We supply drive units to builders of automated guided vehicles, who bolt one to each side of a vehicle and steer by the speed difference. We need a driven wheel with its servo motor, holding brake and drive electronics in one unit.

1. Wheel 200 mm in diameter. The wheel arch takes a tyre up to 70 mm wide.
2. 30 N m continuous at 187 rpm, and 70 N m peak for starts and ramps.
3. It carries 8,000 N vertically and 2,500 N sideways at the floor, possibly together.
4. Supply 48 V DC, 720 W at rated load.
5. It bolts to the builders' existing side plate: a 112 mm hole and eight M8 bolts on a 130 mm circle. The plate is 82 mm behind the wheel's outer face.
6. Behind the plate there is 100 mm of depth, fixed connectors included. Nothing may stand more than 6 mm outside the wheel's face, and no cable may show there.
7. Mass up to 12 kg.
8. With power off it holds at least 50 N m at the wheel. A parked vehicle must be movable by an outside release signal without main power.
9. Play at the wheel up to 20 arcminutes. Position feedback resolves 0.1 mm of travel.
10. Commands over CAN, and a stop input with two independent channels.
11. Indoor halls at 0 to 40 °C. Dust-tight to IP6X, with no water rating. No relubrication.
12. A worn tyre is changed on the vehicle with hand tools, without opening anything that holds grease.
13. 500 units a year. This is a premium component: reliability comes before price, but price still counts.
14. Our shop is a turning, milling and gear-cutting shop. It can't grind tooth flanks after hardening, and this volume won't pay for casting dies.

## Design

**What the floor asks of the wheel**

At a radius of 100 mm, 30 N m is a pull of 300 N and 70 N m is 700 N. Those are small beside 8,000 N of weight and 2,500 N of side force, so the bearings and the frame set the size of this unit more than the gears do. At 187 rpm the wheel gives 30 × 19.58 = 587 W. With 720 W going in, about 133 W must leave as heat.

**Direct drive or gears**

A motor in the wheel without gears would be quiet and free of play. A small servo motor with an air gap 53 mm across and 25 mm long gives about 2 N m at a gap shear of 18 kPa. At the same shear, 30 N m needs 15 times that rotor volume. The small stator weighs 0.66 kg, so one scaled up in the same proportions would come near 10 kg. Within 12 kg that leaves about 2 kg for wheel, bearings, frame and brake together. I gear down.

With 16:1 the motor runs at 2,992 rpm and gives 30 / 16 = 1.9 N m, or 2.0 with gear losses. One planetary stage can't do it. With a 90 mm ring the sun would be 5.6 mm across and each planet 42.2 mm, but the three planet axes would lie only 41.4 mm apart. Two stages of 4:1 fit well.

**Which member turns**

In the second stage I hold the planet carrier still and let the ring gear turn. The ring then becomes the hub, and the fixed core reaches through the wheel to a cap on the outside. Motor, brake and wiring all stay on the fixed side, so there is no slip ring.

Both wheel bearings could have gone behind the tyre, which would leave the front open. But a 60 mm tyre leaves only 22 mm to the side plate, and two 16 mm bearings need 32. So a 61916 bearing (80 × 110 × 16) sits on each side of the output teeth, 38 mm apart between centres.

The tyre's crown is 31.5 mm from the outer face. The front bearing takes 8,000 × 26 / 38 = 5.5 kN from the weight and 2,500 × 100 / 38 = 6.6 kN from the side force, 12.1 kN together. Its static rating is about 20 kN. The load turns relative to the outer rings, so these are 0.04 mm tight in the hub. The inner rings sit on h6 seats, and a shim under the cap sets the end play.

**The fixed core**

The carrier is 42CrMo4. Three pillars stand between the second planets and hold a front plate, on which the front bearing sits. Three 6 mm hardened dowels take that bearing's load: 4.0 kN each if shared, or 142 MPa in shear. Their fit in the plate has play, so sharing won't be exact. One dowel alone would see 426 MPa, which hardened steel bears.

The load's moment at the side plate is 8,000 × 50.5 mm + 2,500 × 100 mm = 654 N m. With the direct pull of the side force, the worst M8 bolt gets 4 × 654 / (8 × 0.13) + 2,500 / 8 = 2,830 N. The 9 mm flange has eight scallops between its bolts. It is most loaded at its root, at the 95 mm seal land, where each bolt's share is 36 mm wide and, with the spigot, 11 mm thick. It sees 6 × 2,830 × 17.5 / (36 × 11²) = 68 MPa; the tempered steel yields at about 550.

The scallops are there for assembly. The front bearing goes in after the rear one, and without a support behind the hub its press force would pass through the rear bearing's balls. Posts reach through the scallops to the hub's flange instead.

**Gears the shop can cut**

The first stage has module 0.8 with 21, 21 and 63 teeth; the second has module 1.25 with 18, 27 and 72. At 70 N m each second planet passes 70,000 / 45 / 3 = 519 N to the ring. Over a face of 19.8 mm that is about 70 MPa at the tooth root, and 660 MPa on the sun's flanks. Case-hardened teeth bear over 300 and 1,300, so the teeth are lightly loaded. Planets and suns are 16MnCr5, turned, hobbed and case hardened; only bores and seats are ground. The rings are 42CrMo4, broached.

Because the flanks aren't ground, I need some play. Teeth thinned by 0.04 and 0.035 mm give 4.1 and 10.7 arcminutes at the wheel, and the needle bearings add 3.6: 18.4 in all. A pressed hexagon joins the first carrier to the second sun.

**Motor, brake and electronics**

The stator is bought wound, 85 × 25 mm, and bonded into a ribbed 6061 housing 110 mm across, which passes the 112 mm hole. The ribs' long edges have a 0.5 mm chamfer, because square ones can cut the hands that lift the unit or fit it to the side plate. Ten magnets sit on the rotor under a 0.15 mm glass band, within an air gap of 0.5 mm. The steel adapter plate carries the front motor bearing and a seal that keeps grease out of the windings. The rear bearing floats under a wave washer.

The bought spring brake gives 3.6 N m on the motor shaft, so 16 × 3.6 = 57.6 N m at the wheel. On the wheel side it would need 16 times the torque.

A magnet on the shaft's tail faces an angle sensor on the drive board, so the encoder needs no cable. The round board sits behind the brake, and a soft pad takes the bridge's heat into the rear cover. Three phase leads, two thermistor leads and two brake leads rise past bays in the board's edge to plugs. The harness meets two sealed sockets in the cover. Their pins enter floating receptacles on the board, so tightening the cover doesn't load solder joints.

One stop channel removes the gate drivers' supply and opens the brake's upper switch. The other shuts the drivers and opens the lower switch. The controller can't override either. The outside release has its own switch, locked out while main power is on.

**Tyre and seals**

A rubber tread is cured round an aluminium rim. Eight M6 bolts, reached from outside, hold the rim to the hub, and two M4 threads jack it off. The gear room stays shut.

Lip seals close both ends of the hub. The outer one runs on a hardened ring pressed on the aluminium cap. At 0 °C the cap shrinks 0.02 mm more than the ring, so I make the fit 0.08 mm tight. O-rings close the static joints.

**Building it**

The first stage goes into the carrier from behind. The hub with its rear bearing, the second planets, the plate, the front bearing and the cap follow from the front. The motor is built separately. Four rods through reamed holes guide the stator over the rotor, because the magnets would otherwise pull the two together. The gears are greased before their rooms are closed. The motor is then tied on, followed by bracket, board and cover. The treaded rim comes last.

**Check against the brief**

- Wheel: met, 200 mm and 60 mm wide.
- Torque and speed: the gears have ample strength. The continuous 30 N m depends on shedding 133 W, and isn't shown: at 60 K over the air, the motor body's 0.04 m² sheds about 24 W. The way through the flange into the side plate has to be worked out, and the body given more surface if that falls short. The 70 N m peak depends on about 4.6 N m from the motor. Both are to be tested at 40 °C.
- Floor loads: bearing, dowels and flange bear them at standstill by calculation. With both loads constant, the front bearing lasts about (25 / 12.1)³ = 8.8 million turns, or 790 hours at full speed. The builders must say how often the side force acts; it may take a larger bearing. Heating of the tread at 8,000 N and full speed is to be worked out and tested.
- Supply: 48 V × 15 A = 720 W; to be tested with the motor.
- Side plate: met, with a 112 mm spigot, eight M8 on 130 mm and the face at 82 mm.
- Depth: met, 90 mm behind the plate and 4 mm outside the wheel's face, with no cable there.
- Mass: met, 10.2 kg planned; my piece-by-piece estimate is 10.5.
- Holding: met, 57.6 N m. This is below the 70 N m peak, so the brake can slip against a full peak load. If vehicles park on such ramps, which I have to ask, it must be stronger. The release without main power is to be tested with the board.
- Play: 18.4 arcminutes calculated, or 19.4 at the needles' widest play. The 0.6 left is 0.008 mm at the ring's teeth, too little for cutting and hardening. The teeth must be thinned less or the gears paired by size, then measured after hardening.
- Feedback: met in resolution. One motor turn is 39 mm of travel and has 15 bits. The sensor sits before the gears and can't see their play, 0.5 mm at the tread. If 0.1 mm must hold through reversals, the hub needs its own sensor; that question is open.
- CAN and stop: planned on the drive board, to be tested. The surge protector on the CAN lines clamps above the transceiver's steady 60 V, so the pair needs a discharge test.
- IP6X: every joint has a seal or a press fit; to be tested.
- Lubrication: one fill of grease; its life is to be tested.
- Tyre change: met, by eight bolts from outside; the seals stay in the hub.
- Volume and shop: met for the machined pieces, none of which needs a casting die. The laser-cut shim and planet retainer, the moulded tread, the silicone grommets and thermal pad, the printed magnet comb and the drive board need other trades. Price: not costed.

design.py (build123d, millimetres) builds the pieces and their assembly, and ends with product, the parts list, where each made piece names the folder of its shop programs. Its other words: bodies: what moves as one, the first standing still; joins: how the copies of a body hold; joints: a tree, each at 0 in the pose drawn; flexible: thin and springy; couples: gears, screws, belts and cables; rolls: how it runs on the floor; cables: drawn only; order: each copy with the way it comes from, and how far; show: about six seconds of the product at work; stands: false if it is held, hung or bolted down; mounted: what a wall, door or bench holds; along: threaded on before the wire is fixed; planet: wheels on a carrier; part_of: the larger machine; in_place: wound, tied or threaded where it sits; carries: the load of its use; yearly: how many are made in a year; spec: the ratings, loads, sizes and flows of such a product; drives: what moves each axis; tolerances: datums, sizes and fits that matter, by piece. Part 1 of 2:

FILE: design.py
"""Geared servo drive wheel, 200 mm: 48 V, 16:1, 30 N m, with brake, encoder and drive board."""

import math
from collections import namedtuple

from build123d import *


# Each piece has its own axis as z, with z = 0 at the end toward the cap; angles are as seen from the motor's end.
# An outline is a list of corners (diameter, z) or (diameter, z, chamfer).
# Holes are "drill", "ream", "bore" or "tap"; they enter at z and run over depth, whose sign is their way.
# A seat is a counterbore (diameter, depth), or a countersink (diameter, 0).
Holes = namedtuple("Holes", "name kind d at z depth blind seat", defaults=(False, None))


def polar(radius, angle):
    return radius * math.cos(math.radians(angle)), radius * math.sin(math.radians(angle))


def circle_of(diameter, count, start=0):
    return [polar(diameter / 2, start + 360 * k / count) for k in range(count)]


def turned_by(point, angle):
    c, s = polar(1, angle)
    return point[0] * c - point[1] * s, point[0] * s + point[1] * c


# Fits and edges
PRESS, TIGHT, SEAT = 0.02, 0.03, 0.01  # interference on the diameter: press, drive fit, bearing seat
SLIP, PILOT, GLUE = 0.03, 0.05, 0.05  # play on the diameter: close pilot, free pilot, bond line
HUB_GRIP = 0.04  # of the output ring on the main bearings, whose outer rings turn under the load
EDGE, LEAD, RAMP = 0.3, 0.5, 1  # chamfers: broken edge, lead-in, lead-in for a seal or a tooth's end
END_GAP = 0.2  # behind a pilot, so that the flange seats first
PITCH = {3: 0.5, 4: 0.7, 6: 1, 8: 1.25}  # ISO 261 coarse threads
CLEAR = {3: 3.4, 4: 4.5, 6: 6.6}  # ISO 273 medium clearance holes
DRILL_POINT, REAM_STOCK, REAM_RUNOUT, TAP_RUNOUT = 140, 0.2, 0.6, 1.6  # the last in pitches
CORD, GLAND_DEEP, GLAND_WIDE = 1.5, 1.15, 2  # O-rings, squeezed by 23%
THREAD_DEPTH = {"cap": 11, "pillar": 12.5, "tie": 8, "adapter": 8.5, "shield": 12, "board": 8}
COUNTERSINK, SUNK_HEAD = 7, 2.24  # ISO 10642: the M3 seat, and a head in diameters
CLIP_T, CLIP_W, CLIP_GROOVE = 1.2, 2.8, 1.3  # JV circlips, without inner lugs, in DIN 472 grooves
BONDED_SEAL = {4: (4.5, 7, 1), 6: (6.7, 10, 1)}  # under the heads of screws that enter a sealed room
SCREW_ORING, SCREW_GLAND = (4, 1), (6, 0.75)  # round each cover screw, squeezed by 25%

# Bought bearings and seals: bore, outside, width
MAIN_BEARING = (80, 110, 16)  # 61916, with C3 play because its outer ring is tight
MAIN_BALLS, MAIN_BALL_D, MAIN_RING_T = 20, 8.7, 4.8
SUN_BEARING = (17, 26, 5)  # 6803
FRONT_BEARING = (12, 28, 8)  # 6001
REAR_BEARING = (10, 26, 8)  # 6000
MAIN_SEAL, SHAFT_SEAL, SEAL_GAP = (95, 112, 6), (14, 24, 5), 0.5
NEEDLES_1, NEEDLES_2 = (7, 10, 10), (12, 15, 20)
RACE_1 = NEEDLES_1[1] + 0.015  # a first planet's bore: 0.015 to 0.021 of play on its h5 pin
RACE_2 = NEEDLES_2[1] + 0.03  # a second planet's bore: 0.012 to 0.023 of play on its m6 pin
WASHER_1, WASHER_2 = (7.1, 13, 0.5), (12.1, 18, 1)  # DIN 988
WAVE_WASHER = (21, 25.6, 0.3)
SUN_CLIP_D, FRONT_CLIP_D = 27.2, 29.4  # grooves to DIN 472

# Gears: (1 + 63 / 21) x 72 / 18 = 16. Every tooth is thinned by its BACKLASH, so a mesh has twice that.
# At the wheel this is 4.1 arcminutes from the first stage, 10.7 from the second and 3.6 from the needles: 18.4 of the 20 allowed.
PRESSURE_ANGLE, PLANETS, PLANET_TURN = 20, 3, 40
MODULE_1, SUN_1, PLANET_1, RING_1, BACKLASH_1 = 0.8, 21, 21, 63, 0.04
MODULE_2, SUN_2, PLANET_2, RING_2, BACKLASH_2 = 1.25, 18, 27, 72, 0.035
FACE_1, FACE_2, END_PLAY = 12, 20, 0.2
RING_1_TIP, RING_2_TIP = 49.2, 88  # shortened to clear the planets' roots
ORBIT_1, ORBIT_2 = MODULE_1 * (SUN_1 + PLANET_1), MODULE_2 * (SUN_2 + PLANET_2)
PILLAR_TURN = PLANET_TURN + 180 / PLANETS
PLANET_ANGLES = [PLANET_TURN + 360 * k / PLANETS for k in range(PLANETS)]
PINS_1, PINS_2 = circle_of(ORBIT_1, PLANETS, PLANET_TURN), circle_of(ORBIT_2, PLANETS, PLANET_TURN)

# Tread and rim
TREAD_D, TREAD_W, CROWN, SHOULDER_R = 200, 60, 1.5, 3
TREAD_FLAT_D, FRONT_TAPER, BACK_TAPER = 164, 5.5, 2.5
RIM_D, RIM_BORE = 156, 101
RIM_BOLTS, RIM_BOLT_SEAT = circle_of(135, 8, 22.5), (11, 20)
JACK_HOLES = circle_of(115, 2, 45)
RIM_PILOT, RIM_SEAT_Y, RIM_RECESS = 120, 52, 148
BOND_GROOVES, BOND_W, BOND_D = (12.5, 25, 37.5), 5, 153  # they key the tread

# Cap
CAP_D, CAP_FACE_D, CAP_PROUD, CAP_CIRCLE, CAP_SCREW_SEAT = 99, 89, 4, 70, (8, 4.3)
CAP_SCREWS = circle_of(CAP_CIRCLE, 12, PLANET_TURN + 15)
CAP_DOWELS, CAP_DOWEL_HOLE = circle_of(CAP_CIRCLE, 6, PLANET_TURN + 30), 4.1
CAP_DOWEL, CAP_DOWEL_IN = (4, 20), 8  # diameter and length, and how deep it is pressed
CAP_L, CAP_BRIM, CAP_PILOT, ABUTMENT_D = 15.5, 8, (24, 2), 88
WEAR_BORE, WEAR_GRIP = 89, 0.08  # the hard ring on which the outer seal runs, and its interference
SHIM = (80.2, ABUTMENT_D, SEAL_GAP)  # under the cap; its thickness is picked last, to set the main bearings' end play

# Fixed carrier, in two halves
PLATE_L = MAIN_BEARING[2]
PILLAR_D, PILLAR_BORE, WINDOW_W = 79.5, 28, 39
PILLAR_L = FACE_2 + 2 * WASHER_2[2]
PILLAR_SCREWS, PILLAR_SCREW_SEAT = circle_of(48, PLANETS, PILLAR_TURN), (11, 7.5)
PILLAR_DOWELS, PILLAR_DOWEL = circle_of(67, PLANETS, PILLAR_TURN), (6, 16)  # they locate the plate and carry its bearing's load
PIN_2, PIN_2_IN, PIN_2_OVER = (NEEDLES_2[0], 36), 7, 0.012  # the last is the middle of m6
LIP_D, LIP_T, WALL_T, CHAMBER_D = 23.5, 1, 8.5, 46  # the wall between the stages
RING_1_D, RING_1_L, RING_1_Z = 68, 14, 36.5
RING_1_SEAT_L, RING_1_MOUTH = 12, 70  # the ring finds its dowels before it meets its press seat
RING_DOWELS, RING_DOWEL_IN = circle_of(60, PLANETS, PILLAR_TURN), 6
FLANGE_D, FLANGE_Z, FLANGE_T, MOUNT_CIRCLE, MOUNT_SPIGOT = 146, 45.5, 9, 130, (112, 2)  # the chassis face
MOUNT_BOLTS, SCALLOP_R, LUG_R = 8, 12, 2  # between each two bolts the flange lets an anvil's post through to the output ring
SCALLOP_ANGLES = [360 * (k + 0.5) / MOUNT_BOLTS for k in range(MOUNT_BOLTS)]
CARRIER_L = FLANGE_Z + FLANGE_T + MOUNT_SPIGOT[1]

# Output ring
RING_FLANGE_D, RING_FLANGE_T, RING_SHOULDER_D = 147, 8, 102
RING_TAIL_D = 118  # 2 inside the chassis bolts, which may stand up to 12 out of their flange
SCALLOP_AT = RING_TAIL_D / 2 + SCALLOP_R  # the scallops end at the tail, so that the flange still covers the inner seal
RING_SEAT_L = MAIN_SEAL[2] + SEAL_GAP + MAIN_BEARING[2]
RING_L = 2 * RING_SEAT_L + PILLAR_L

# Second sun and first carrier
SUN_2_FACE, SUN_NECK_D = 21, 19
HEX_AF, HEX_BLANK, HEX_PILOT, HEX_LEAD = 13, 15.5, 12.5, 1.5  # the hexagon that joins the stages
SPIDER_D, SPIDER_HUB_L, SPIDER_L = 44, 3, 9  # the first carrier
PIN_1_END, RETAINER = 5.5, (21, SPIDER_D, 2)  # carrier and retainer are pressed home on the pins' shoulders

# Motor
BODY_D, BODY_END_Y = 110, 160
STATOR_D, STATOR_BORE, STACK_L, SLOTS = 85, 53, 25, 12
YOKE_BORE, TOOTH_W, SHOE_T, SLOT_MOUTH = 76, 7.5, 1.2, 2.5
COIL_END, COIL_GAP, BUS_RING = 5, 0.8, (62, 80, 1.5)
POLES, AIR_GAP, MAGNET_T, MAGNET_ARC = 10, 0.5, 3, 31
ROTOR_D = STATOR_BORE - 2 * (AIR_GAP + MAGNET_T)
ROTOR_LIP, ROTOR_RECESS, SPACER = (49, 1.5), (37, 11.5), (12.1, 16, 3.5)
COMB, FINGER_L, COMB_PLAY = (46.1, 51.4, 1.5), 15, 0.2  # it spaces the magnets: ring, fingers, degrees of play in a pocket
BAND_T = 0.15  # round the magnets, within the air gap
ROTOR_L = ROTOR_LIP[1] + COMB[2] + STACK_L
ADAPTER_PILOT, ADAPTER_WEB, ADAPTER_T, ADAPTER_SPIGOT_L = 82, 3.5, 3, 2.8
ADAPTER_RECESS, ADAPTER_BOSS, ADAPTER_L, ADAPTER_BORE = 78, 35, 17, 20
ADAPTER_BACK = ADAPTER_WEB + ADAPTER_T
HOUSING_L, STATOR_Z = 34, ADAPTER_SPIGOT_L + END_GAP
GROOVES, GROOVE_W, GROOVE_FLOOR, GROOVE_R = 8, 22, 47.5, 3.5
RIB_CIRCLE, RIB_TURN = 97, 180 / GROOVES
TIE_SCREWS, END_SCREWS = circle_of(RIB_CIRCLE, 4, RIB_TURN), circle_of(RIB_CIRCLE, 4, -RIB_TURN)
CLOCK_PIN, CLOCK_HOLE, CLOCK_DEEP, FRONT_CLOCK_IN, REAR_CLOCK_IN = (3, 10), 3.1, 3, 4.5, 7.5
FRONT_CLOCK, REAR_CLOCK = circle_of(RIB_CIRCLE, 2, RIB_TURN + 6.5)
SHIELD_D, SHIELD_T, SHIELD_BOSS, SHIELD_SPIGOT = 106, 5.5, (33, 5), (81.5, 3)
SHIELD_BORE, SHIELD_GLAND_Z, WAVE_ROOM = 20, 1.5, 1
SHIELD_BACK = SHIELD_BOSS[1] + SHIELD_T
GUIDE_D = 5  # the tie screws' holes in adapter and housing, reamed for the assembly rods
SUN_1_FACE, TAIL = 13, (6, 4)
ROTOR_KEY, BRAKE_KEY = (4, 12, 2.5), (3, 8, 1.8)  # DIN 6885: width, length, depth in the shaft

# Brake and encoder
BRAKE_D, BRAKE_L, BRAKE_PILOT, BRAKE_HUB = 70, 17, (30, 1), (9, 16, 10)
BRAKE_PLATE_T, DISC_D, DISC_T, ARMATURE_T, BRAKE_GAP, BRAKE_POST_D = 2, 54, 2.5, 2.5, 0.2, 6
BRAKE_SCREWS, BRAKE_SCREW_SEAT = circle_of(62, 3, 30), (6, 6)
HOLDER_D, HOLDER_L, HOLDER_VENT, SENSOR_MAGNET = 12, 7, 5, (6, 1.5)
HOLDER_GRIP = 0.04  # of the brass holder on the shaft's tail: it keeps the encoder's zero, also when hot

# Bracket, board and cover
BRACKET_D, BRACKET_L, BRACKET_BASE, BRACKET_GAP = 89, 20, 3, 48
BRACKET_SCREWS, BOARD_SCREWS = circle_of(78, 3, 15), circle_of(81, 4)
PHASE_SIDE, SENSE_SIDE = 315, 225  # where the leads rise
LEAD_WAY = (35.3, 30, 12)  # notches in the bracket: radius, length, width
BOARD_D, BOARD_T, BOARD_HOLE, BOARD_NOTCH = 101, 1.6, 3.2, (110, 25)  # notch: its circle, its diameter
BAY_FLOOR, BAY_R, BAYS = 36, 2, {PHASE_SIDE: 26, SENSE_SIDE: 22}  # in the board's edge, for the leads, with their widths
COVER_ROOM_D, COVER_FLOOR, COVER_EDGE, COVER_BOSS_D, COVER_R = 105, 3, 1.5, 8, 5.5
COVER_CIRCLE, COVER_TURN, COVER_SCREW_SEAT = 98, 45, (6, 8.5)
COVER_SCREWS = circle_of(COVER_CIRCLE, 4, COVER_TURN)
PAD, PAD_AT, PAD_ROOM = (54, 12, 1.5), (-7, 21), (55, 13, 0.5)  # it takes the bridge's heat
SINK_W, SINK_GAP = 16, 0.7  # the cover's bar behind the pad

# Sockets in the cover. Two flats keep each from turning. Its pins plug into a receptacle on the board as the cover
# goes on; the receptacle's sprung contacts float by 0.5 sideways, and the pins slide in them by SOCKET_FLOAT either way.
Round = namedtuple("Round", "at thread flats nut_af poles circle pin hole receptacle")
POWER = Round((-24.5, -0.5), 20, 18, 24, 5, 10, 2.5, 2.8, 17)  # M20 x 1
SIGNAL = Round((6, -26), 16, 14, 19, 8, 7, 0.8, 1.0, 11)  # M16 x 1
SOCKET_OUT, SOCKET_FLANGE, NUT_T, PIN_OUT = 12, (5.5, 2.5), 3, 2.6  # flange: over the thread, thick
SOCKET_PLAY, SOCKET_HOLE_R, SOCKET_FLOAT = 0.3, 3.5, 1

# Connectors on the board's rear face, and the leads to them
Header = namedtuple("Header", "at turn poles pitch pin hole wide high long plug")
MOTOR_HEADER = Header((27, 10), -90, 3, 6, 2.5, 2.8, 19, 8, 13, 7)
BRAKE_HEADER = Header(turned_by((20, 8), SENSE_SIDE), SENSE_SIDE, 2, 2.5, 0.7, 1.0, 7.4, 6, 9, 2)  # JST XH
NTC_HEADER = Header(turned_by((23, 0), SENSE_SIDE), SENSE_SIDE, 2, 2, 0.5, 0.8, 6, 4.8, 6, 2)  # JST PH
HEADER_BACK, HEADER_WALL, PLUG_IN = 2, 0.7, 4
Window = namedtuple("Window", "side long leads")  # in the end shield; the stator's plugs pass through it; leads: their places along it
PHASE_WINDOW, SENSE_WINDOW = Window(PHASE_SIDE, 22, (-7, 0, 7)), Window(SENSE_SIDE, 8, (0,))
LEAD_WINDOW_AT, LEAD_WINDOW_W, LEAD_WINDOW_R = 35, 9, 3
GROMMET_T, GROMMET_LEDGE, GROMMET_SLIT = 2, 2, 2  # it is pushed over the leads from the side, and lies under the brake
PHASE_LEAD_D, LEADS_AT, PHASE_RISE, SENSE_RISE = 2.6, 37, 40, 38  # from the axis: in the grommets, and at the board

# Stations along the axis, from the rim's face toward the motor
CAP_Y = -CAP_PROUD
PLATE_Y = CAP_Y + CAP_L
RING_Y = PLATE_Y - SEAL_GAP - MAIN_SEAL[2]
CARRIER_Y = PLATE_Y + PLATE_L
WALL_Y = CARRIER_Y + PILLAR_L
SUN_2_Y = CARRIER_Y + (PILLAR_L - SUN_2_FACE) / 2
SUN_BEARING_Y = WALL_Y + LIP_T
SPIDER_Y = SUN_BEARING_Y + SUN_BEARING[2]
SHAFT_Y = SPIDER_Y + SPIDER_L + WASHER_1[2]
RETAINER_Y = SHAFT_Y + FACE_1 + WASHER_1[2]
ADAPTER_Y = CARRIER_Y + CARRIER_L - ADAPTER_WEB
HOUSING_Y = ADAPTER_Y + ADAPTER_BACK
SPACER_Y = HOUSING_Y + FRONT_BEARING[2]
STATOR_Y = HOUSING_Y + STATOR_Z
ROTOR_Y = STATOR_Y - COMB[2] - ROTOR_LIP[1]
ROTOR_KEY_Y = ROTOR_Y + (ROTOR_RECESS[1] + ROTOR_L) / 2
SEAM_Y = HOUSING_Y + HOUSING_L
SHIELD_Y = SEAM_Y - SHIELD_BOSS[1]
REAR_BEARING_Y = SHIELD_Y + LEAD
HUB_Y = REAR_BEARING_Y + REAR_BEARING[2] + WAVE_ROOM
BRAKE_KEY_Y = HUB_Y + BRAKE_HUB[2] / 2
BRAKE_Y = SEAM_Y + SHIELD_T
HOLDER_Y = HUB_Y + BRAKE_HUB[2]
BOARD_BACK_Y = BRAKE_Y + BRACKET_L + BOARD_T
COVER_Y = SEAM_Y + END_GAP
FLOOR_Y = BODY_END_Y - COVER_FLOOR


def tip_d(module, teeth):
    return module * (teeth + 2)


def header_pins(header):
    across = [turned_by((0, header.pitch * (k - (header.poles - 1) / 2)), header.turn) for k in range(header.poles)]
    return [(header.at[0] + x, header.at[1] + y) for x, y in across]


def round_pins(socket):
    return [(socket.at[0] + x, socket.at[1] + y) for x, y in circle_of(socket.circle, socket.poles, -90)]


def ring_outline(bore, outside, width, chamfer=0):
    return [(bore, 0, chamfer), (outside, 0, chamfer), (outside, width, chamfer), (bore, width, chamfer)]


def corners(outline):
    """An outline as (radius, z), with its chamfers cut."""
    plain, out = [Vector(c[0] / 2, c[1]) for c in outline], []
    for k, (corner, here) in enumerate(zip(outline, plain)):
        if len(corner) > 2 and corner[2]:
            out += [here + (plain[j % len(plain)] - here).normalized() * corner[2] for j in (k - 1, k + 1)]
        else:
            out.append(here)
    return [(p.X, p.Y) for p in out]


def half_section(outline):
    with BuildSketch(Plane.XZ) as sketch:
        Polygon(*corners(outline), align=None)
    return sketch.sketch


def pilot_drill(holes):
    """Diameter and full depth of the drill that opens these holes."""
    if holes.kind == "tap":
        return round(holes.d - PITCH[holes.d], 1), abs(holes.depth) + TAP_RUNOUT * PITCH[holes.d] * holes.blind
    if holes.kind in ("ream", "bore"):
        return round(holes.d - REAM_STOCK, 1), abs(holes.depth) + REAM_RUNOUT * holes.blind
    return holes.d, abs(holes.depth)


def mouth_d(holes):
    """The diameter at which a hole's chamfer or countersink meets the face."""
    if holes.seat:
        return holes.seat[0] + EDGE * bool(holes.seat[1])
    return holes.d + (EDGE if holes.kind == "tap" else 2 * EDGE)


def cut_holes(*patterns):
    """Cuts patterns of holes out of the part that is being built."""
    for holes in patterns:
        depth, mouth = abs(holes.depth), mouth_d(holes)
        if holes.seat and holes.seat[1]:
            wall = [(holes.seat[0], EDGE / 2), holes.seat, (holes.d, holes.seat[1])]
        else:
            wall = [(holes.d, (mouth - holes.d) / 2)]
        core, deep = pilot_drill(holes)
        point = core / 2 / math.tan(math.radians(DRILL_POINT / 2))
        floor = [(core, depth), (core, deep), (0, deep + point)] if holes.blind else [(0, depth)]
        outline = [(0, 0), (mouth, 0), *wall, (holes.d, depth), *floor]
        section = half_section([(d, holes.z + math.copysign(z, holes.depth)) for d, z in outline])
        with Locations(*holes.at):
            add(Solid.revolve(section.face(), 360, Axis.Z), mode=Mode.SUBTRACT)


def flank(module, teeth, thinning, low, high, count):
    """(radius, degrees from the tooth's middle) along an involute."""
    alpha, pitch_r = math.radians(PRESSURE_ANGLE), module * teeth / 2
    base = pitch_r * math.cos(alpha)
    half = (math.pi * module / 2 - thinning) / (2 * pitch_r) + math.tan(alpha) - alpha
    low = max(low, base)
    radii = [low + (high - low) * k / (count - 1) for k in range(count)]
    return [(r, math.degrees(half - math.tan(math.acos(base / r)) + math.acos(base / r))) for r in radii]


def gear_sketch(module, teeth, backlash, ring_tip=None):
    """A spur gear with a tooth on +x; with ring_tip, the room inside a ring gear."""
    pitch_r = module * teeth / 2
    if ring_tip:
        low, high, backlash = ring_tip / 2 - 0.1, pitch_r + 1.25 * module, -backlash
    else:
        low, high = pitch_r - 1.25 * module, pitch_r + module
    side = flank(module, teeth, backlash, low, high, 3)
    (start, foot), (_, land) = side[0], side[-1]
    with BuildLine() as tooth:
        for way in (-1, 1):
            ThreePointArc(*[polar(r, way * a) for r, a in side])
            if start > low:
                Line(polar(low, way * foot), polar(start, way * foot))
        Line(polar(high, -land), polar(high, land))
        Line(polar(low, foot), polar(low, 360 / teeth - foot))
    with BuildSketch() as sketch:
        make_face([edge.rotate(Axis.Z, 360 * k / teeth) for k in range(teeth) for edge in tooth.edges()])
    return sketch.sketch


def gear_rim(module, teeth, width, ends):
    """The corners at a gear's tips; one end, or both, is chamfered to slide into mesh."""
    return [(tip_d(module, teeth), 0, RAMP), (tip_d(module, teeth), width, RAMP * (ends == 2))]


def add_teeth(module, teeth, backlash, width, ends):
    """Begins the part that is being built with a spur gear."""
    tip = tip_d(module, teeth)
    extrude(gear_sketch(module, teeth, backlash), width)
    for z, way in ((0, 1), (width, -1))[:ends]:
        revolve(half_section([(tip - 2 * RAMP, z), (tip + 2 * RAMP, z), (tip + 2 * RAMP, z + 2 * RAMP * way)]), Axis.Z, mode=Mode.SUBTRACT)


def keyway_top(bore, key):
    """How far a hub's keyway reaches from the axis, to DIN 6885."""
    return bore / 2 - key[2] + key[0] + END_GAP


# ---------------------------------------------------------------- wheel

BOND_LINE = [(RIM_D, 0),
             *[c for z in BOND_GROOVES for c in ((RIM_D, z), (BOND_D, z), (BOND_D, z + BOND_W), (RIM_D, z + BOND_W))],
             (RIM_D, TREAD_W)]
CROWN_Z = (FRONT_TAPER + TREAD_W - BACK_TAPER) / 2


def tread_section():
    shoulder = TREAD_D / 2 - CROWN
    front, back = (shoulder, FRONT_TAPER), (shoulder, TREAD_W - BACK_TAPER)
    with BuildSketch(Plane.XZ) as section:
        with BuildLine():
            Polyline(front, (TREAD_FLAT_D / 2, 0), *corners(BOND_LINE), (TREAD_FLAT_D / 2, TREAD_W), back)
            ThreePointArc(back, (TREAD_D / 2, CROWN_Z), front)
        make_face()
        fillet(section.vertices().group_by(Axis.X)[-1], SHOULDER_R)
    return section.sketch


def make_tread():
    with BuildPart() as tread:
        revolve(tread_section(), Axis.Z)
    return tread.part


RIM_WEB = RING_Y - END_GAP
RIM = [(RIM_BORE, 0, EDGE), *BOND_LINE, (RIM_RECESS, TREAD_W, LEAD), (RIM_RECESS, RIM_SEAT_Y),
       (RIM_PILOT, RIM_SEAT_Y, RAMP), (RIM_PILOT, RIM_WEB), (RIM_BORE, RIM_WEB, EDGE)]
RIM_HOLES = [Holes("rim bolts", "drill", CLEAR[6], RIM_BOLTS, 0, RIM_SEAT_Y, seat=RIM_BOLT_SEAT),
             Holes("jacking threads", "tap", 4, JACK_HOLES, 0, RIM_WEB)]


def make_rim():
    with BuildPart() as rim:
        revolve(half_section(RIM), Axis.Z)
        cut_holes(*RIM_HOLES)
    return rim.part


RING_FLANGE_Z = RIM_SEAT_Y - RING_Y
RING_SEAT_D = MAIN_BEARING[1] - HUB_GRIP  # the middle of P6
RING_MOUTH = [(MAIN_SEAL[1], 0, LEAD), (MAIN_SEAL[1], MAIN_SEAL[2], 0), (RING_SEAT_D, MAIN_SEAL[2], EDGE),
              (RING_SEAT_D, RING_SEAT_L, 0), (RING_SHOULDER_D, RING_SEAT_L, 0),
              (RING_SHOULDER_D, RING_SEAT_L + WASHER_2[2], 0), (RING_2_TIP, RING_SEAT_L + WASHER_2[2], RAMP)]
OUTPUT_RING = [*RING_MOUTH[::-1], (RIM_PILOT - PILOT, 0, LEAD), (RIM_PILOT - PILOT, RING_FLANGE_Z, LEAD),
               (RING_FLANGE_D, RING_FLANGE_Z, LEAD), (RING_FLANGE_D, RING_FLANGE_Z + RING_FLANGE_T, LEAD),
               (RING_TAIL_D, RING_FLANGE_Z + RING_FLANGE_T, RAMP), (RING_TAIL_D, RING_L, LEAD),
               *[(d, RING_L - z, c) for d, z, c in RING_MOUTH]]
OUTPUT_RING_HOLES = [Holes("rim bolt threads", "tap", 6, RIM_BOLTS, RING_FLANGE_Z + RING_FLANGE_T, -RING_FLANGE_T)]


def make_output_ring():
    with BuildPart() as ring:
        revolve(half_section(OUTPUT_RING), Axis.Z)
        cut_holes(*OUTPUT_RING_HOLES)
        extrude(gear_sketch(MODULE_2, RING_2, BACKLASH_2, RING_2_TIP), RING_L, mode=Mode.SUBTRACT)
    return ring.part


# ---------------------------------------------------------------- fixed carrier

WEAR_SEAT_D, SHIM_Z = WEAR_BORE + WEAR_GRIP, CAP_L - SHIM[2]
CAP = [(0, 0), (CAP_FACE_D, 0), (CAP_D, CAP_PROUD), (CAP_D, CAP_BRIM, EDGE), (WEAR_SEAT_D, CAP_BRIM),
       (WEAR_SEAT_D, SHIM_Z, LEAD), (MAIN_BEARING[0] - PILOT, SHIM_Z), (MAIN_BEARING[0] - PILOT, CAP_L),
       (CAP_PILOT[0] - SLIP, CAP_L), (CAP_PILOT[0] - SLIP, CAP_L + CAP_PILOT[1], LEAD), (0, CAP_L + CAP_PILOT[1])]
CAP_HOLES = [Holes("cap screws", "drill", CLEAR[4], CAP_SCREWS, 0, CAP_L, seat=CAP_SCREW_SEAT),
             Holes("cap dowels", "drill", CAP_DOWEL_HOLE, CAP_DOWELS, 0, CAP_L)]


def make_cap():
    with BuildPart() as cap:
        revolve(half_section(CAP), Axis.Z)
        cut_holes(*CAP_HOLES)
    return cap.part


WEAR_L = SHIM_Z - CAP_BRIM
WEAR_RING = [(WEAR_BORE, 0, LEAD), (MAIN_SEAL[0], 0, EDGE), (MAIN_SEAL[0], WEAR_L, RAMP), (WEAR_BORE, WEAR_L, LEAD)]


def make_wear_ring():
    with BuildPart() as ring:
        revolve(half_section(WEAR_RING), Axis.Z)
    return ring.part


MAIN_SEAT_D = MAIN_BEARING[0]  # h6: the load stands still on the inner rings
CAP_ORING_D = MAIN_BEARING[0] - 2 * GLAND_WIDE
PLATE_RECESS = (CAP_PILOT[0], CAP_PILOT[1] + END_GAP)
CARRIER_PLATE = [(0, 0), (CAP_ORING_D, 0), (CAP_ORING_D, GLAND_DEEP), (MAIN_SEAT_D, GLAND_DEEP, EDGE),
                 (MAIN_SEAT_D, PLATE_L, EDGE), (0, PLATE_L)]
PLATE_FRONT_HOLES = [Holes("cap screw threads", "tap", 4, CAP_SCREWS, 0, THREAD_DEPTH["cap"], True),
                     Holes("cap dowels", "ream", CAP_DOWEL[0] - PRESS, CAP_DOWELS, 0, CAP_DOWEL_IN, True),
                     Holes("pillar screws", "drill", CLEAR[6], PILLAR_SCREWS, 0, PLATE_L, seat=PILLAR_SCREW_SEAT)]
# The planet pins' ends have 0.04 of play, for the scatter of their places. A puller takes the plate by the cap screws' threads.
PLATE_BACK_HOLES = [Holes("planet pins", "bore", PIN_2[0] + PILOT, PINS_2, PLATE_L, PIN_2_IN + PILLAR_L - PIN_2[1] - END_GAP, True),
                    Holes("pillar dowels", "ream", PILLAR_DOWEL[0] + SLIP, PILLAR_DOWELS, PLATE_L, -PILLAR_DOWEL[1] / 2 - END_GAP, True)]


def make_carrier_plate():
    with BuildPart() as plate:
        revolve(half_section(CARRIER_PLATE), Axis.Z)
        with BuildSketch():
            Circle(PLATE_RECESS[0] / 2)
        extrude(amount=PLATE_RECESS[1], mode=Mode.SUBTRACT)
        chamfer(plate.faces().sort_by(Axis.Z)[0].inner_wires()[0].edges(), EDGE)
        cut_holes(*PLATE_FRONT_HOLES, *PLATE_BACK_HOLES)
    return plate.part


SEAT_END_Z = PILLAR_L + MAIN_BEARING[2]
LAND_Z = SEAT_END_Z + SEAL_GAP
SUN_CLIP_Z = PILLAR_L + LIP_T + SUN_BEARING[2]
RECESS_Z = CARRIER_L - ADAPTER_WEB - END_GAP
CARRIER = [(PILLAR_BORE, 0, LEAD), (PILLAR_D, 0, LEAD), (PILLAR_D, PILLAR_L), (MAIN_SEAT_D, PILLAR_L + RAMP),
           (MAIN_SEAT_D, SEAT_END_Z), (ABUTMENT_D, SEAT_END_Z), (ABUTMENT_D, LAND_Z), (MAIN_SEAL[0], LAND_Z, RAMP), (MAIN_SEAL[0], FLANGE_Z),
           (FLANGE_D, FLANGE_Z), (FLANGE_D, FLANGE_Z + FLANGE_T),
           (MOUNT_SPIGOT[0] - SLIP, FLANGE_Z + FLANGE_T), (MOUNT_SPIGOT[0] - SLIP, CARRIER_L, LEAD),
           (ADAPTER_PILOT + 2 * GLAND_WIDE, CARRIER_L), (ADAPTER_PILOT + 2 * GLAND_WIDE, CARRIER_L - GLAND_DEEP),
           (ADAPTER_PILOT, CARRIER_L - GLAND_DEEP, EDGE), (ADAPTER_PILOT, RECESS_Z),
           (RING_1_MOUTH, RECESS_Z, LEAD), (RING_1_MOUTH, RING_1_Z + RING_1_SEAT_L), (RING_1_D, RING_1_Z + RING_1_SEAT_L, LEAD),
           (RING_1_D, RING_1_Z), (CHAMBER_D, RING_1_Z, LEAD), (CHAMBER_D, PILLAR_L + WALL_T),
           (SUN_BEARING[1], PILLAR_L + WALL_T, EDGE), (SUN_BEARING[1], SUN_CLIP_Z + CLIP_GROOVE),
           (SUN_CLIP_D, SUN_CLIP_Z + CLIP_GROOVE), (SUN_CLIP_D, SUN_CLIP_Z), (SUN_BEARING[1], SUN_CLIP_Z),
           (SUN_BEARING[1], PILLAR_L + LIP_T), (LIP_D, PILLAR_L + LIP_T), (LIP_D, PILLAR_L), (PILLAR_BORE, PILLAR_L)]
CARRIER_FRONT_HOLES = [Holes("pillar screw threads", "tap", 6, PILLAR_SCREWS, 0, THREAD_DEPTH["pillar"], True),
                       Holes("pillar dowels", "ream", PILLAR_DOWEL[0] - PRESS, PILLAR_DOWELS, 0, PILLAR_DOWEL[1] / 2, True),
                       Holes("planet pins", "ream", PIN_2[0] - PRESS, PINS_2, PILLAR_L, PIN_2_IN, True)]
CARRIER_BACK_HOLES = [Holes("chassis threads", "tap", 8, circle_of(MOUNT_CIRCLE, MOUNT_BOLTS), FLANGE_Z + FLANGE_T, -FLANGE_T),
                      Holes("tie screw threads", "tap", 4, TIE_SCREWS, CARRIER_L, -THREAD_DEPTH["tie"], True),
                      Holes("ring dowels", "ream", CAP_DOWEL[0] - PRESS, RING_DOWELS, RING_1_Z, -RING_DOWEL_IN, True),
                      Holes("motor dowel", "drill", CLOCK_HOLE, [FRONT_CLOCK], CARRIER_L, -CLOCK_DEEP, True)]


def window_sketch():
    """The room for a second planet, open toward +x."""
    with BuildSketch() as sketch:
        with Locations((ORBIT_2 / 2 + WINDOW_W / 2, 0)):
            SlotCenterToCenter(WINDOW_W, WINDOW_W)
    return sketch.sketch


def make_carrier():
    with BuildPart() as carrier:
        revolve(half_section(CARRIER), Axis.Z)
        with BuildSketch():
            with PolarLocations(0, PLANETS, PLANET_TURN):
                add(window_sketch())
        extrude(amount=PILLAR_L, mode=Mode.SUBTRACT)
        with BuildSketch(Plane.XY.offset(FLANGE_Z)):
            with PolarLocations(SCALLOP_AT, MOUNT_BOLTS, SCALLOP_ANGLES[0]):
                Circle(SCALLOP_R)
        extrude(amount=FLANGE_T, mode=Mode.SUBTRACT)
        fillet(carrier.edges(Select.LAST).filter_by(Axis.Z), LUG_R)
        for z in (FLANGE_Z, FLANGE_Z + FLANGE_T):
            chamfer(carrier.faces().filter_by(Plane.XY).filter_by_position(Axis.Z, z - EDGE, z + EDGE)[0].outer_wire().edges(), LEAD)
        cut_holes(*CARRIER_FRONT_HOLES, *CARRIER_BACK_HOLES)
    return carrier.part


def make_shim():
    with BuildPart() as shim:
        with BuildSketch():
            Circle(SHIM[1] / 2)
            Circle(SHIM[0] / 2, mode=Mode.SUBTRACT)
        extrude(amount=SHIM[2])
    return shim.part


# ---------------------------------------------------------------- gears

PLANET_1_L, PLANET_2_L = FACE_1 - END_PLAY, FACE_2 - END_PLAY


def planet_blank(module, teeth, bore, width):
    return [(bore, 0, EDGE), *gear_rim(module, teeth, width, ends=2), (bore, width, EDGE)]


def planet(module, teeth, backlash, bore, width):
    with BuildPart() as gear:
        add_teeth(module, teeth, backlash, width, ends=2)
        Hole(bore / 2)
        chamfer(gear.edges(Select.LAST).filter_by(GeomType.CIRCLE), EDGE)
    return gear.part


def make_first_planet():
    return planet(MODULE_1, PLANET_1, BACKLASH_1, RACE_1, PLANET_1_L)


def make_second_planet():
    return planet(MODULE_2, PLANET_2, BACKLASH_2, RACE_2, PLANET_2_L)


SUN_SEAT_Z, SUN_HEX_Z = SUN_BEARING_Y - SUN_2_Y, SPIDER_Y - SUN_2_Y
SUN_2_L = SUN_HEX_Z + SPIDER_L - END_GAP
SUN_2_STUB = [(SUN_NECK_D, SUN_2_FACE), (SUN_NECK_D, SUN_SEAT_Z), (SUN_BEARING[0] + SEAT, SUN_SEAT_Z),
              (SUN_BEARING[0] + SEAT, SUN_HEX_Z, EDGE), (HEX_BLANK, SUN_HEX_Z), (HEX_BLANK, SUN_2_L, HEX_LEAD), (0, SUN_2_L)]


def hexagon(across_flats):
    with BuildSketch() as sketch:
        RegularPolygon(across_flats / 2, 6, major_radius=False)
    return sketch.sketch


def make_second_sun():
    with BuildPart() as sun:
        add_teeth(MODULE_2, SUN_2, BACKLASH_2, SUN_2_FACE, ends=1)
        revolve(half_section([(0, SUN_2_FACE), *SUN_2_STUB]), Axis.Z)
        with BuildSketch(Plane.XY.offset(SUN_HEX_Z)):
            Circle(SUN_NECK_D / 2)
            add(hexagon(HEX_AF + PRESS), mode=Mode.SUBTRACT)
        extrude(amount=SPIDER_L, mode=Mode.SUBTRACT)
    return sun.part


FIRST_CARRIER = [(HEX_PILOT, 0, HEX_LEAD), (SUN_NECK_D, 0, EDGE), (SUN_NECK_D, SPIDER_HUB_L), (SPIDER_D, SPIDER_HUB_L, EDGE),
                 (SPIDER_D, SPIDER_L, EDGE), (HEX_PILOT, SPIDER_L)]
FIRST_CARRIER_HOLES = [Holes("planet pins", "ream", PIN_1_END - TIGHT, PINS_1, SPIDER_L, SPIDER_HUB_L - SPIDER_L)]


def make_first_carrier():
    with BuildPart() as spider:
        revolve(half_section(FIRST_CARRIER), Axis.Z)
        extrude(hexagon(HEX_AF), SPIDER_L, mode=Mode.SUBTRACT)
        cut_holes(*FIRST_CARRIER_HOLES)
    return spider.part


PIN_1_IN = SPIDER_L - SPIDER_HUB_L - END_GAP
PIN_1_SHOULDER = PIN_1_IN + FACE_1 + 2 * WASHER_1[2]
PIN_1_L = PIN_1_SHOULDER + RETAINER[2]
FIRST_PIN = [(0, 0), (PIN_1_END, 0, EDGE), (PIN_1_END, PIN_1_IN), (NEEDLES_1[0], PIN_1_IN), (NEEDLES_1[0], PIN_1_SHOULDER),
             (PIN_1_END, PIN_1_SHOULDER), (PIN_1_END, PIN_1_L, EDGE), (0, PIN_1_L)]


def make_first_pin():
    with BuildPart() as pin:
        revolve(half_section(FIRST_PIN), Axis.Z)
    return pin.part


RETAINER_HOLES = Holes("planet pins", "ream", PIN_1_END - TIGHT, PINS_1, 0, RETAINER[2])


def make_planet_retainer():
    with BuildPart() as retainer:
        with BuildSketch():
            Circle(RETAINER[1] / 2)
            Circle(RETAINER[0] / 2, mode=Mode.SUBTRACT)
        extrude(amount=RETAINER[2])
        cut_holes(RETAINER_HOLES)
    return retainer.part


RING_1_FIT_D = RING_1_D + 2 * PRESS
FIRST_RING = [(RING_1_TIP, 0, RAMP), (RING_1_FIT_D, 0, LEAD), (RING_1_FIT_D, RING_1_L, LEAD), (RING_1_TIP, RING_1_L)]
FIRST_RING_HOLES = [Holes("ring dowels", "ream", CAP_DOWEL[0] + SLIP, RING_DOWELS, 0, RING_1_L)]


def make_first_ring():
    with BuildPart() as ring:
        revolve(half_section(FIRST_RING), Axis.Z)
        cut_holes(*FIRST_RING_HOLES)
        extrude(gear_sketch(MODULE_1, RING_1, BACKLASH_1, RING_1_TIP), RING_1_L, mode=Mode.SUBTRACT)
    return ring.part


# ---------------------------------------------------------------- motor

# The shaft behind its sun: each step's diameter and where it ends
SHAFT_STEPS = [(SHAFT_SEAL[0], HOUSING_Y - SHAFT_Y), (FRONT_BEARING[0] + SEAT, REAR_BEARING_Y - SHAFT_Y),
               (REAR_BEARING[0] + SEAT, HUB_Y - SHAFT_Y), (BRAKE_HUB[0] - PRESS, HOLDER_Y - SHAFT_Y),
               (TAIL[0] + HOLDER_GRIP, HOLDER_Y + TAIL[1] - SHAFT_Y)]
SHAFT_SEATS = [(d, start, end) for (d, end), start in zip(SHAFT_STEPS, [SUN_1_FACE, *[z for _, z in SHAFT_STEPS]])]
SHAFT_L = SHAFT_STEPS[-1][1]
SHAFT_CHAMFERS = (EDGE, EDGE, EDGE / 2, LEAD, LEAD)
SHAFT = [*[c for (d, start, end), edge in zip(SHAFT_SEATS, SHAFT_CHAMFERS) for c in ((d, start), (d, end, edge))], (0, SHAFT_L)]
KEY_SEATS = [(ROTOR_KEY, FRONT_BEARING[0] / 2 - ROTOR_KEY[2], ROTOR_KEY_Y - SHAFT_Y),
             (BRAKE_KEY, BRAKE_HUB[0] / 2 - BRAKE_KEY[2], BRAKE_KEY_Y - SHAFT_Y)]  # key, its floor, its middle


def make_motor_shaft():
    with BuildPart() as shaft:
        add_teeth(MODULE_1, SUN_1, BACKLASH_1, SUN_1_FACE, ends=1)
        revolve(half_section([(0, SUN_1_FACE), *SHAFT]), Axis.Z)
        for (width, length, _), floor, middle in KEY_SEATS:
            with BuildSketch(Plane.YZ.offset(floor)):
                with Locations((0, middle)):
                    SlotOverall(length, width, rotation=90)
            extrude(amount=width, mode=Mode.SUBTRACT)
    return shaft.part


ROTOR_BORE = FRONT_BEARING[0] + SEAT - TIGHT
ROTOR_CORE = [(ROTOR_RECESS[0], 0, LEAD), (ROTOR_LIP[0], 0, EDGE), ROTOR_LIP, (ROTOR_D - GLUE, ROTOR_LIP[1]),
              (ROTOR_D - GLUE, ROTOR_L, EDGE), (ROTOR_BORE, ROTOR_L), (ROTOR_BORE, ROTOR_RECESS[1], LEAD), ROTOR_RECESS]


def make_rotor_core():
    with BuildPart() as core:
        revolve(half_section(ROTOR_CORE), Axis.Z)
        with BuildSketch():
            Rectangle(keyway_top(FRONT_BEARING[0], ROTOR_KEY), ROTOR_KEY[0], align=(Align.MIN, Align.CENTER))
        extrude(amount=ROTOR_L, mode=Mode.SUBTRACT)
    return core.part


def make_magnet_comb():
    """A ring with a finger between each two magnets."""
    bore, outside, ring = COMB
    with BuildPart() as finger:
        revolve(half_section(ring_outline(bore, outside, FINGER_L)), Axis.Z, 360 / POLES - MAGNET_ARC - COMB_PLAY)
        chamfer(finger.edges().group_by(Axis.Z)[-1].filter_by(GeomType.LINE), EDGE)
    with BuildPart() as comb:
        revolve(half_section(ring_outline(*COMB)), Axis.Z)
        with Locations((0, 0, ring)), PolarLocations(0, POLES, MAGNET_ARC + COMB_PLAY / 2):
            add(finger.part)
    return comb.part


ROTOR_SPACER = [(SPACER[0], 0, EDGE), (SPACER[1], 0, EDGE), (SPACER[1], SPACER[2]), (SPACER[0], SPACER[2])]


def make_rotor_spacer():
    with BuildPart() as spacer:
        revolve(half_section(ROTOR_SPACER), Axis.Z)
    return spacer.part


FRONT_CLIP_Z = ADAPTER_BACK + FRONT_BEARING[2]
ADAPTER = [(ADAPTER_BORE, 0), (ADAPTER_PILOT - SLIP, 0, LEAD), (ADAPTER_PILOT - SLIP, ADAPTER_WEB),
           (BODY_D, ADAPTER_WEB, EDGE), (BODY_D, ADAPTER_BACK, EDGE), (ADAPTER_PILOT - SLIP, ADAPTER_BACK),
           (ADAPTER_PILOT - SLIP, ADAPTER_BACK + ADAPTER_SPIGOT_L, EDGE), (ADAPTER_BOSS, ADAPTER_BACK + ADAPTER_SPIGOT_L),
           (ADAPTER_BOSS, ADAPTER_L, LEAD), (FRONT_BEARING[1], ADAPTER_L, EDGE), (FRONT_BEARING[1], FRONT_CLIP_Z + CLIP_GROOVE),
           (FRONT_CLIP_D, FRONT_CLIP_Z + CLIP_GROOVE), (FRONT_CLIP_D, FRONT_CLIP_Z), (FRONT_BEARING[1], FRONT_CLIP_Z),
           (FRONT_BEARING[1], ADAPTER_BACK), (SHAFT_SEAL[1], ADAPTER_BACK, LEAD), (SHAFT_SEAL[1], LIP_T), (ADAPTER_BORE, LIP_T)]
ADAPTER_HOLES = [Holes("tie screws", "ream", GUIDE_D, TIE_SCREWS, ADAPTER_WEB, ADAPTER_T),
                 Holes("adapter screws", "drill", CLEAR[3], END_SCREWS, ADAPTER_WEB, ADAPTER_T, seat=(COUNTERSINK, 0)),
                 Holes("motor dowel", "drill", CLOCK_HOLE, [FRONT_CLOCK], ADAPTER_WEB, ADAPTER_T)]


def make_adapter_plate():
    with BuildPart() as adapter:
        revolve(half_section(ADAPTER), Axis.Z)
        with BuildSketch(Plane.XY.offset(ADAPTER_WEB)):
            Circle(ADAPTER_RECESS / 2)
            Circle(ADAPTER_BOSS / 2, mode=Mode.SUBTRACT)
        extrude(amount=ADAPTER_L, mode=Mode.SUBTRACT)
        cut_holes(*ADAPTER_HOLES)
    return adapter.part


STATOR_SEAT = STATOR_D + GLUE  # its mouth is the end shield's pilot
HOUSING = [(ADAPTER_PILOT + 2 * GLAND_WIDE, 0), (BODY_D, 0, EDGE), (BODY_D, HOUSING_L, EDGE),
           (STATOR_D + 2 * GLAND_WIDE, HOUSING_L), (STATOR_D + 2 * GLAND_WIDE, HOUSING_L - GLAND_DEEP),
           (STATOR_SEAT, HOUSING_L - GLAND_DEEP, EDGE), (STATOR_SEAT, STATOR_Z), (ADAPTER_PILOT, STATOR_Z),
           (ADAPTER_PILOT, GLAND_DEEP, EDGE), (ADAPTER_PILOT + 2 * GLAND_WIDE, GLAND_DEEP)]
HOUSING_FRONT_HOLES = [Holes("adapter screw threads", "tap", 3, END_SCREWS, 0, THREAD_DEPTH["adapter"], True),
                       Holes("front dowel", "ream", CLOCK_PIN[0] - PRESS, [FRONT_CLOCK], 0, FRONT_CLOCK_IN, True)]
HOUSING_BACK_HOLES = [Holes("tie screws", "ream", GUIDE_D, TIE_SCREWS, HOUSING_L, -HOUSING_L),
                      Holes("shield screw threads", "tap", 4, END_SCREWS, HOUSING_L, -THREAD_DEPTH["shield"], True),
                      Holes("rear dowel", "ream", CLOCK_PIN[0] - PRESS, [REAR_CLOCK], HOUSING_L, -REAR_CLOCK_IN, True)]


def groove_sketch():
    """One groove between the housing's ribs, open toward +x; its mouth flares, which chamfers the ribs' long edges."""
    half = GROOVE_W / 2
    mouth = math.sqrt((BODY_D / 2) ** 2 - half ** 2) - LEAD
    with BuildSketch() as sketch:
        with Locations((GROOVE_FLOOR + GROOVE_W / 2, 0)):
            RectangleRounded(GROOVE_W, GROOVE_W, GROOVE_R)
        Polygon((mouth - LEAD, LEAD - half), (mouth + RAMP, -half - RAMP), (mouth + RAMP, half + RAMP), (mouth - LEAD, half - LEAD), align=None)
    return sketch.sketch


def make_motor_housing():
    with BuildPart() as housing:
        revolve(half_section(HOUSING), Axis.Z)
        with BuildSketch():
            with PolarLocations(0, GROOVES):
                add(groove_sketch())
        extrude(amount=HOUSING_L, mode=Mode.SUBTRACT)
        cut_holes(*HOUSING_FRONT_HOLES, *HOUSING_BACK_HOLES)
    return housing.part


SHIELD_GLAND_D = SHIELD_D - 2 * GLAND_DEEP
GLAND_Z = SHIELD_BOSS[1] + SHIELD_GLAND_Z
SPIGOT_Z = SHIELD_BOSS[1] - SHIELD_SPIGOT[1]
SHIELD_L = SHIELD_BACK + BRAKE_PILOT[1]
CREEP_D = REAR_BEARING[1] + 2 * GLAND_DEEP  # an O-ring keeps the floating bearing from creeping
CREEP_Z = LEAD + (REAR_BEARING[2] - GLAND_WIDE) / 2

SHIELD = [(REAR_BEARING[1], 0, LEAD), (SHIELD_BOSS[0], 0, EDGE), (SHIELD_BOSS[0], SPIGOT_Z), (STATOR_D, SPIGOT_Z, EDGE),
          (STATOR_D, SHIELD_BOSS[1]), (SHIELD_D - GLUE, SHIELD_BOSS[1], EDGE), (SHIELD_D - GLUE, GLAND_Z), (SHIELD_GLAND_D, GLAND_Z),
          (SHIELD_GLAND_D, GLAND_Z + GLAND_WIDE), (SHIELD_D - GLUE, GLAND_Z + GLAND_WIDE), (SHIELD_D - GLUE, SHIELD_BACK, LEAD),
          (BRAKE_PILOT[0] - SLIP, SHIELD_BACK), (BRAKE_PILOT[0] - SLIP, SHIELD_L, EDGE), (SHIELD_BORE, SHIELD_L),
          (SHIELD_BORE, HUB_Y - SHIELD_Y), (REAR_BEARING[1], HUB_Y - SHIELD_Y), (REAR_BEARING[1], CREEP_Z + GLAND_WIDE),
          (CREEP_D, CREEP_Z + GLAND_WIDE), (CREEP_D, CREEP_Z), (REAR_BEARING[1], CREEP_Z)]
SHIELD_HOLES = [Holes("tie and shield screws", "drill", CLEAR[4], TIE_SCREWS + END_SCREWS, SHIELD_BACK, -SHIELD_T),
                Holes("brake, bracket and cover threads", "tap", 3, BRAKE_SCREWS + BRACKET_SCREWS + COVER_SCREWS, SHIELD_BACK, -SHIELD_T)]
SHIELD_DOWEL = Holes("rear dowel", "drill", CLOCK_HOLE, [REAR_CLOCK], SHIELD_BOSS[1], CLOCK_DEEP, True)


def lead_window(window, ledge=0):
    """A window's outline; with a ledge at each end, that of its grommet."""
    with BuildSketch() as sketch:
        with PolarLocations(LEAD_WINDOW_AT, 1, window.side):
            RectangleRounded(LEAD_WINDOW_W, window.long + 2 * ledge, LEAD_WINDOW_R)
    return sketch.sketch


def make_end_shield():
    with BuildPart() as shield:
        revolve(half_section(SHIELD), Axis.Z)
        with BuildSketch():
            Circle(SHIELD_SPIGOT[0] / 2)
            Circle(SHIELD_BOSS[0] / 2, mode=Mode.SUBTRACT)
        extrude(amount=SHIELD_BOSS[1], mode=Mode.SUBTRACT)
        cut_holes(*SHIELD_HOLES, SHIELD_DOWEL)
        with BuildSketch(Plane.XY.offset(SHIELD_BACK)):
            with Locations(*COVER_SCREWS):
                Circle(SCREW_GLAND[0] / 2)
        extrude(amount=-SCREW_GLAND[1], mode=Mode.SUBTRACT)
        for window in (PHASE_WINDOW, SENSE_WINDOW):
            for ledge, depth in ((0, SHIELD_T), (GROMMET_LEDGE, GROMMET_T)):
                extrude(Plane.XY.offset(SHIELD_BACK) * lead_window(window, ledge), -depth, mode=Mode.SUBTRACT)
    return shield.part


def grommet_sketch(window):
    with BuildSketch() as sketch:
        add(lead_window(window, GROMMET_LEDGE))
        with Locations(Rot(0, 0, window.side)), Locations(*[(LEADS_AT, along) for along in window.leads]):
            Circle(PHASE_LEAD_D / 2, mode=Mode.SUBTRACT)
            Rectangle(LEAD_WINDOW_W, GROMMET_SLIT, align=(Align.MAX, Align.CENTER), mode=Mode.SUBTRACT)
    return sketch.sketch


def make_phase_grommet():
    with BuildPart() as grommet:
        extrude(grommet_sketch(PHASE_WINDOW), GROMMET_T)
    return grommet.part


def make_thermistor_grommet():
    with BuildPart() as grommet:
        extrude(grommet_sketch(SENSE_WINDOW), GROMMET_T)
    return grommet.part


MAGNET_Z = HOLDER_L - SENSOR_MAGNET[1]
HOLDER = [(TAIL[0], 0, EDGE), (HOLDER_D, 0, EDGE), (HOLDER_D, HOLDER_L, LEAD), (SENSOR_MAGNET[0] + GLUE, HOLDER_L, EDGE),
          (SENSOR_MAGNET[0] + GLUE, MAGNET_Z), (HOLDER_VENT, MAGNET_Z), (HOLDER_VENT, TAIL[1] + END_GAP), (TAIL[0], TAIL[1] + END_GAP)]


def make_magnet_holder():
    with BuildPart() as holder:
        revolve(half_section(HOLDER), Axis.Z)
    return holder.part


# ---------------------------------------------------------------- electronics

BRACKET = ring_outline(BRAKE_D + END_GAP, BRACKET_D, BRACKET_L, EDGE)
BRACKET_HOLES = [Holes("board screw threads", "tap", 3, BOARD_SCREWS, BRACKET_L, -THREAD_DEPTH["board"], True),
                 Holes("bracket screws", "drill", CLEAR[3], BRACKET_SCREWS, BRACKET_BASE, -BRACKET_BASE)]


def make_board_bracket():
    with BuildPart() as bracket:
        revolve(half_section(BRACKET), Axis.Z)
        with BuildSketch(Plane.XY.offset(BRACKET_BASE)):
            for angle in (PHASE_SIDE, SENSE_SIDE):
                Rectangle(BODY_D, BRACKET_GAP, rotation=angle)
        extrude(amount=BRACKET_L, mode=Mode.SUBTRACT)
        with BuildSketch():
            for angle in (PHASE_SIDE, SENSE_SIDE):
                with Locations(polar(LEAD_WAY[0], angle)):
                    SlotOverall(*LEAD_WAY[1:], rotation=angle + 90)
        extrude(amount=BRACKET_BASE, mode=Mode.SUBTRACT)
        cut_holes(*BRACKET_HOLES)
    return bracket.part


def on_board(points):
    """The board's component side faces the brake, so its x runs the other way."""
    return [(-x, y) for x, y in points]


def board_sketch():
    with BuildSketch() as sketch:
        Circle(BOARD_D / 2)
        for side, wide in BAYS.items():
            with PolarLocations(BAY_FLOOR + BOARD_D / 2, 1, 180 - side):
                RectangleRounded(BOARD_D, wide, BAY_R, mode=Mode.SUBTRACT)
        with Locations(*circle_of(BOARD_NOTCH[0], 4, COVER_TURN)[:2]):
            Circle(BOARD_NOTCH[1] / 2, mode=Mode.SUBTRACT)
    return sketch.sketch


def make_drive_board():
    with BuildPart() as board:
        extrude(board_sketch(), BOARD_T)
        with Locations(*BOARD_SCREWS):
            Hole(BOARD_HOLE / 2)
        for socket in (POWER, SIGNAL):
            with Locations(*on_board(round_pins(socket))):
                Hole(socket.hole / 2)
        for header in (MOTOR_HEADER, BRAKE_HEADER, NTC_HEADER):
            with Locations(*on_board(header_pins(header))):
                Hole(header.hole / 2)
    return board.part


def make_thermal_pad():
    with BuildPart() as pad:
        with BuildSketch():
            SlotOverall(*PAD[:2])
        extrude(amount=PAD[2])
    return pad.part


COVER_L = BODY_END_Y - COVER_Y
COVER_SEAT_Z, SINK_Z, FLOOR_Z = BRAKE_Y - COVER_Y, BOARD_BACK_Y + SINK_GAP - COVER_Y, FLOOR_Y - COVER_Y
COVER = [(0, COVER_SEAT_Z), (SHIELD_D, COVER_SEAT_Z), (SHIELD_D, 0, LEAD), (BODY_D, 0, EDGE), (BODY_D, COVER_L, COVER_EDGE), (0, COVER_L)]
COVER_HOLES = Holes("cover screws", "drill", CLEAR[3], COVER_SCREWS, COVER_L, COVER_SEAT_Z - COVER_L, seat=COVER_SCREW_SEAT)


def socket_hole(socket):
    with BuildSketch() as sketch:
        with Locations(socket.at):
            Circle((socket.thread + SOCKET_PLAY) / 2)
            Rectangle(BODY_D, socket.flats + SOCKET_PLAY, mode=Mode.INTERSECT)
        fillet([v for side in (0, -1) for v in sketch.vertices().group_by(Axis.Y)[side]], SOCKET_HOLE_R)
    return sketch.sketch


def cover_room(beside_sink=False):
    """The room in the cover between its four screw bosses; at the floor, less the heat sink's bar."""
    with BuildSketch() as sketch:
        Circle(COVER_ROOM_D / 2)
        with PolarLocations(COVER_CIRCLE / 2 + COVER_BOSS_D / 2, 4, COVER_TURN):
            SlotCenterToCenter(COVER_BOSS_D, COVER_BOSS_D, mode=Mode.SUBTRACT)
        if beside_sink:
            with Locations((0, PAD_AT[1])):
                Rectangle(BODY_D, SINK_W, mode=Mode.SUBTRACT)
        offset(amount=-COVER_R)
        offset(amount=COVER_R)
    return sketch.sketch


def make_rear_cover():
    with BuildPart() as cover:
        revolve(half_section(COVER), Axis.Z)
        extrude(cover_room(), SINK_Z, dir=(0, 0, 1), mode=Mode.SUBTRACT)
        extrude(cover_room(beside_sink=True), FLOOR_Z, dir=(0, 0, 1), mode=Mode.SUBTRACT)
        with BuildSketch(Plane.XY.offset(SINK_Z)):
            with Locations(PAD_AT):
                SlotOverall(*PAD_ROOM[:2])
        extrude(amount=PAD_ROOM[2], mode=Mode.SUBTRACT)
        for socket in (POWER, SIGNAL):
            extrude(Plane.XY.offset(FLOOR_Z) * socket_hole(socket), COVER_FLOOR, mode=Mode.SUBTRACT)
        cut_holes(COVER_HOLES)
    return cover.part


# ---------------------------------------------------------------- bought parts

STANDING = (Align.CENTER, Align.CENTER, Align.MIN)
CAP_HEAD = {3: (5.5, 2.5), 4: (7, 3), 6: (10, 5)}  # ISO 4762: head and key


def revolved(outline):
    with BuildPart() as part:
        revolve(half_section(outline), Axis.Z)
    return part.part


def make_cap_screw(d, length):
    head, key = CAP_HEAD[d]
    with BuildPart() as screw:
        revolve(half_section([(0, -length), (d, -length, d / 10), (d, 0), (head, 0), (head, d, d / 10), (0, d)]), Axis.Z)
        extrude(Plane.XY.offset(d) * hexagon(key), -0.55 * d, mode=Mode.SUBTRACT)
    return screw.part


def make_countersunk_screw(d, length):
    head = SUNK_HEAD * d
    with BuildPart() as screw:
        revolve(half_section([(0, -length), (d, -length, d / 10), (d, (d - head) / 2), (head, 0), (0, 0)]), Axis.Z)
        extrude(hexagon(2 * d / 3), -0.4 * d, mode=Mode.SUBTRACT)
    return screw.part


def make_pin(d, length):
    return revolved([(0, 0), (d, 0, 0.4), (d, length, 0.4), (0, length)])


def make_inner_ring(bore, outside, width):
    split = bore + 0.32 * (outside - bore)
    return revolved([(bore, 0, EDGE), (split, 0), (split, width), (bore, width, EDGE)])


def make_outer_ring(bore, outside, width):
    split = bore + 0.32 * (outside - bore) + 0.5
    return revolved([(split, 0), (outside, 0, EDGE), (outside, width, EDGE), (split, width)])


def make_main_bearing_inner():
    bore, outside, width = MAIN_BEARING
    with BuildPart() as ring:
        revolve(half_section(ring_outline(bore, bore + 2 * MAIN_RING_T, width, LEAD)), Axis.Z)
        with Locations((0, 0, width / 2)):
            Torus((bore + outside) / 4, MAIN_BALL_D / 2 + GLUE, mode=Mode.SUBTRACT)
    return ring.part
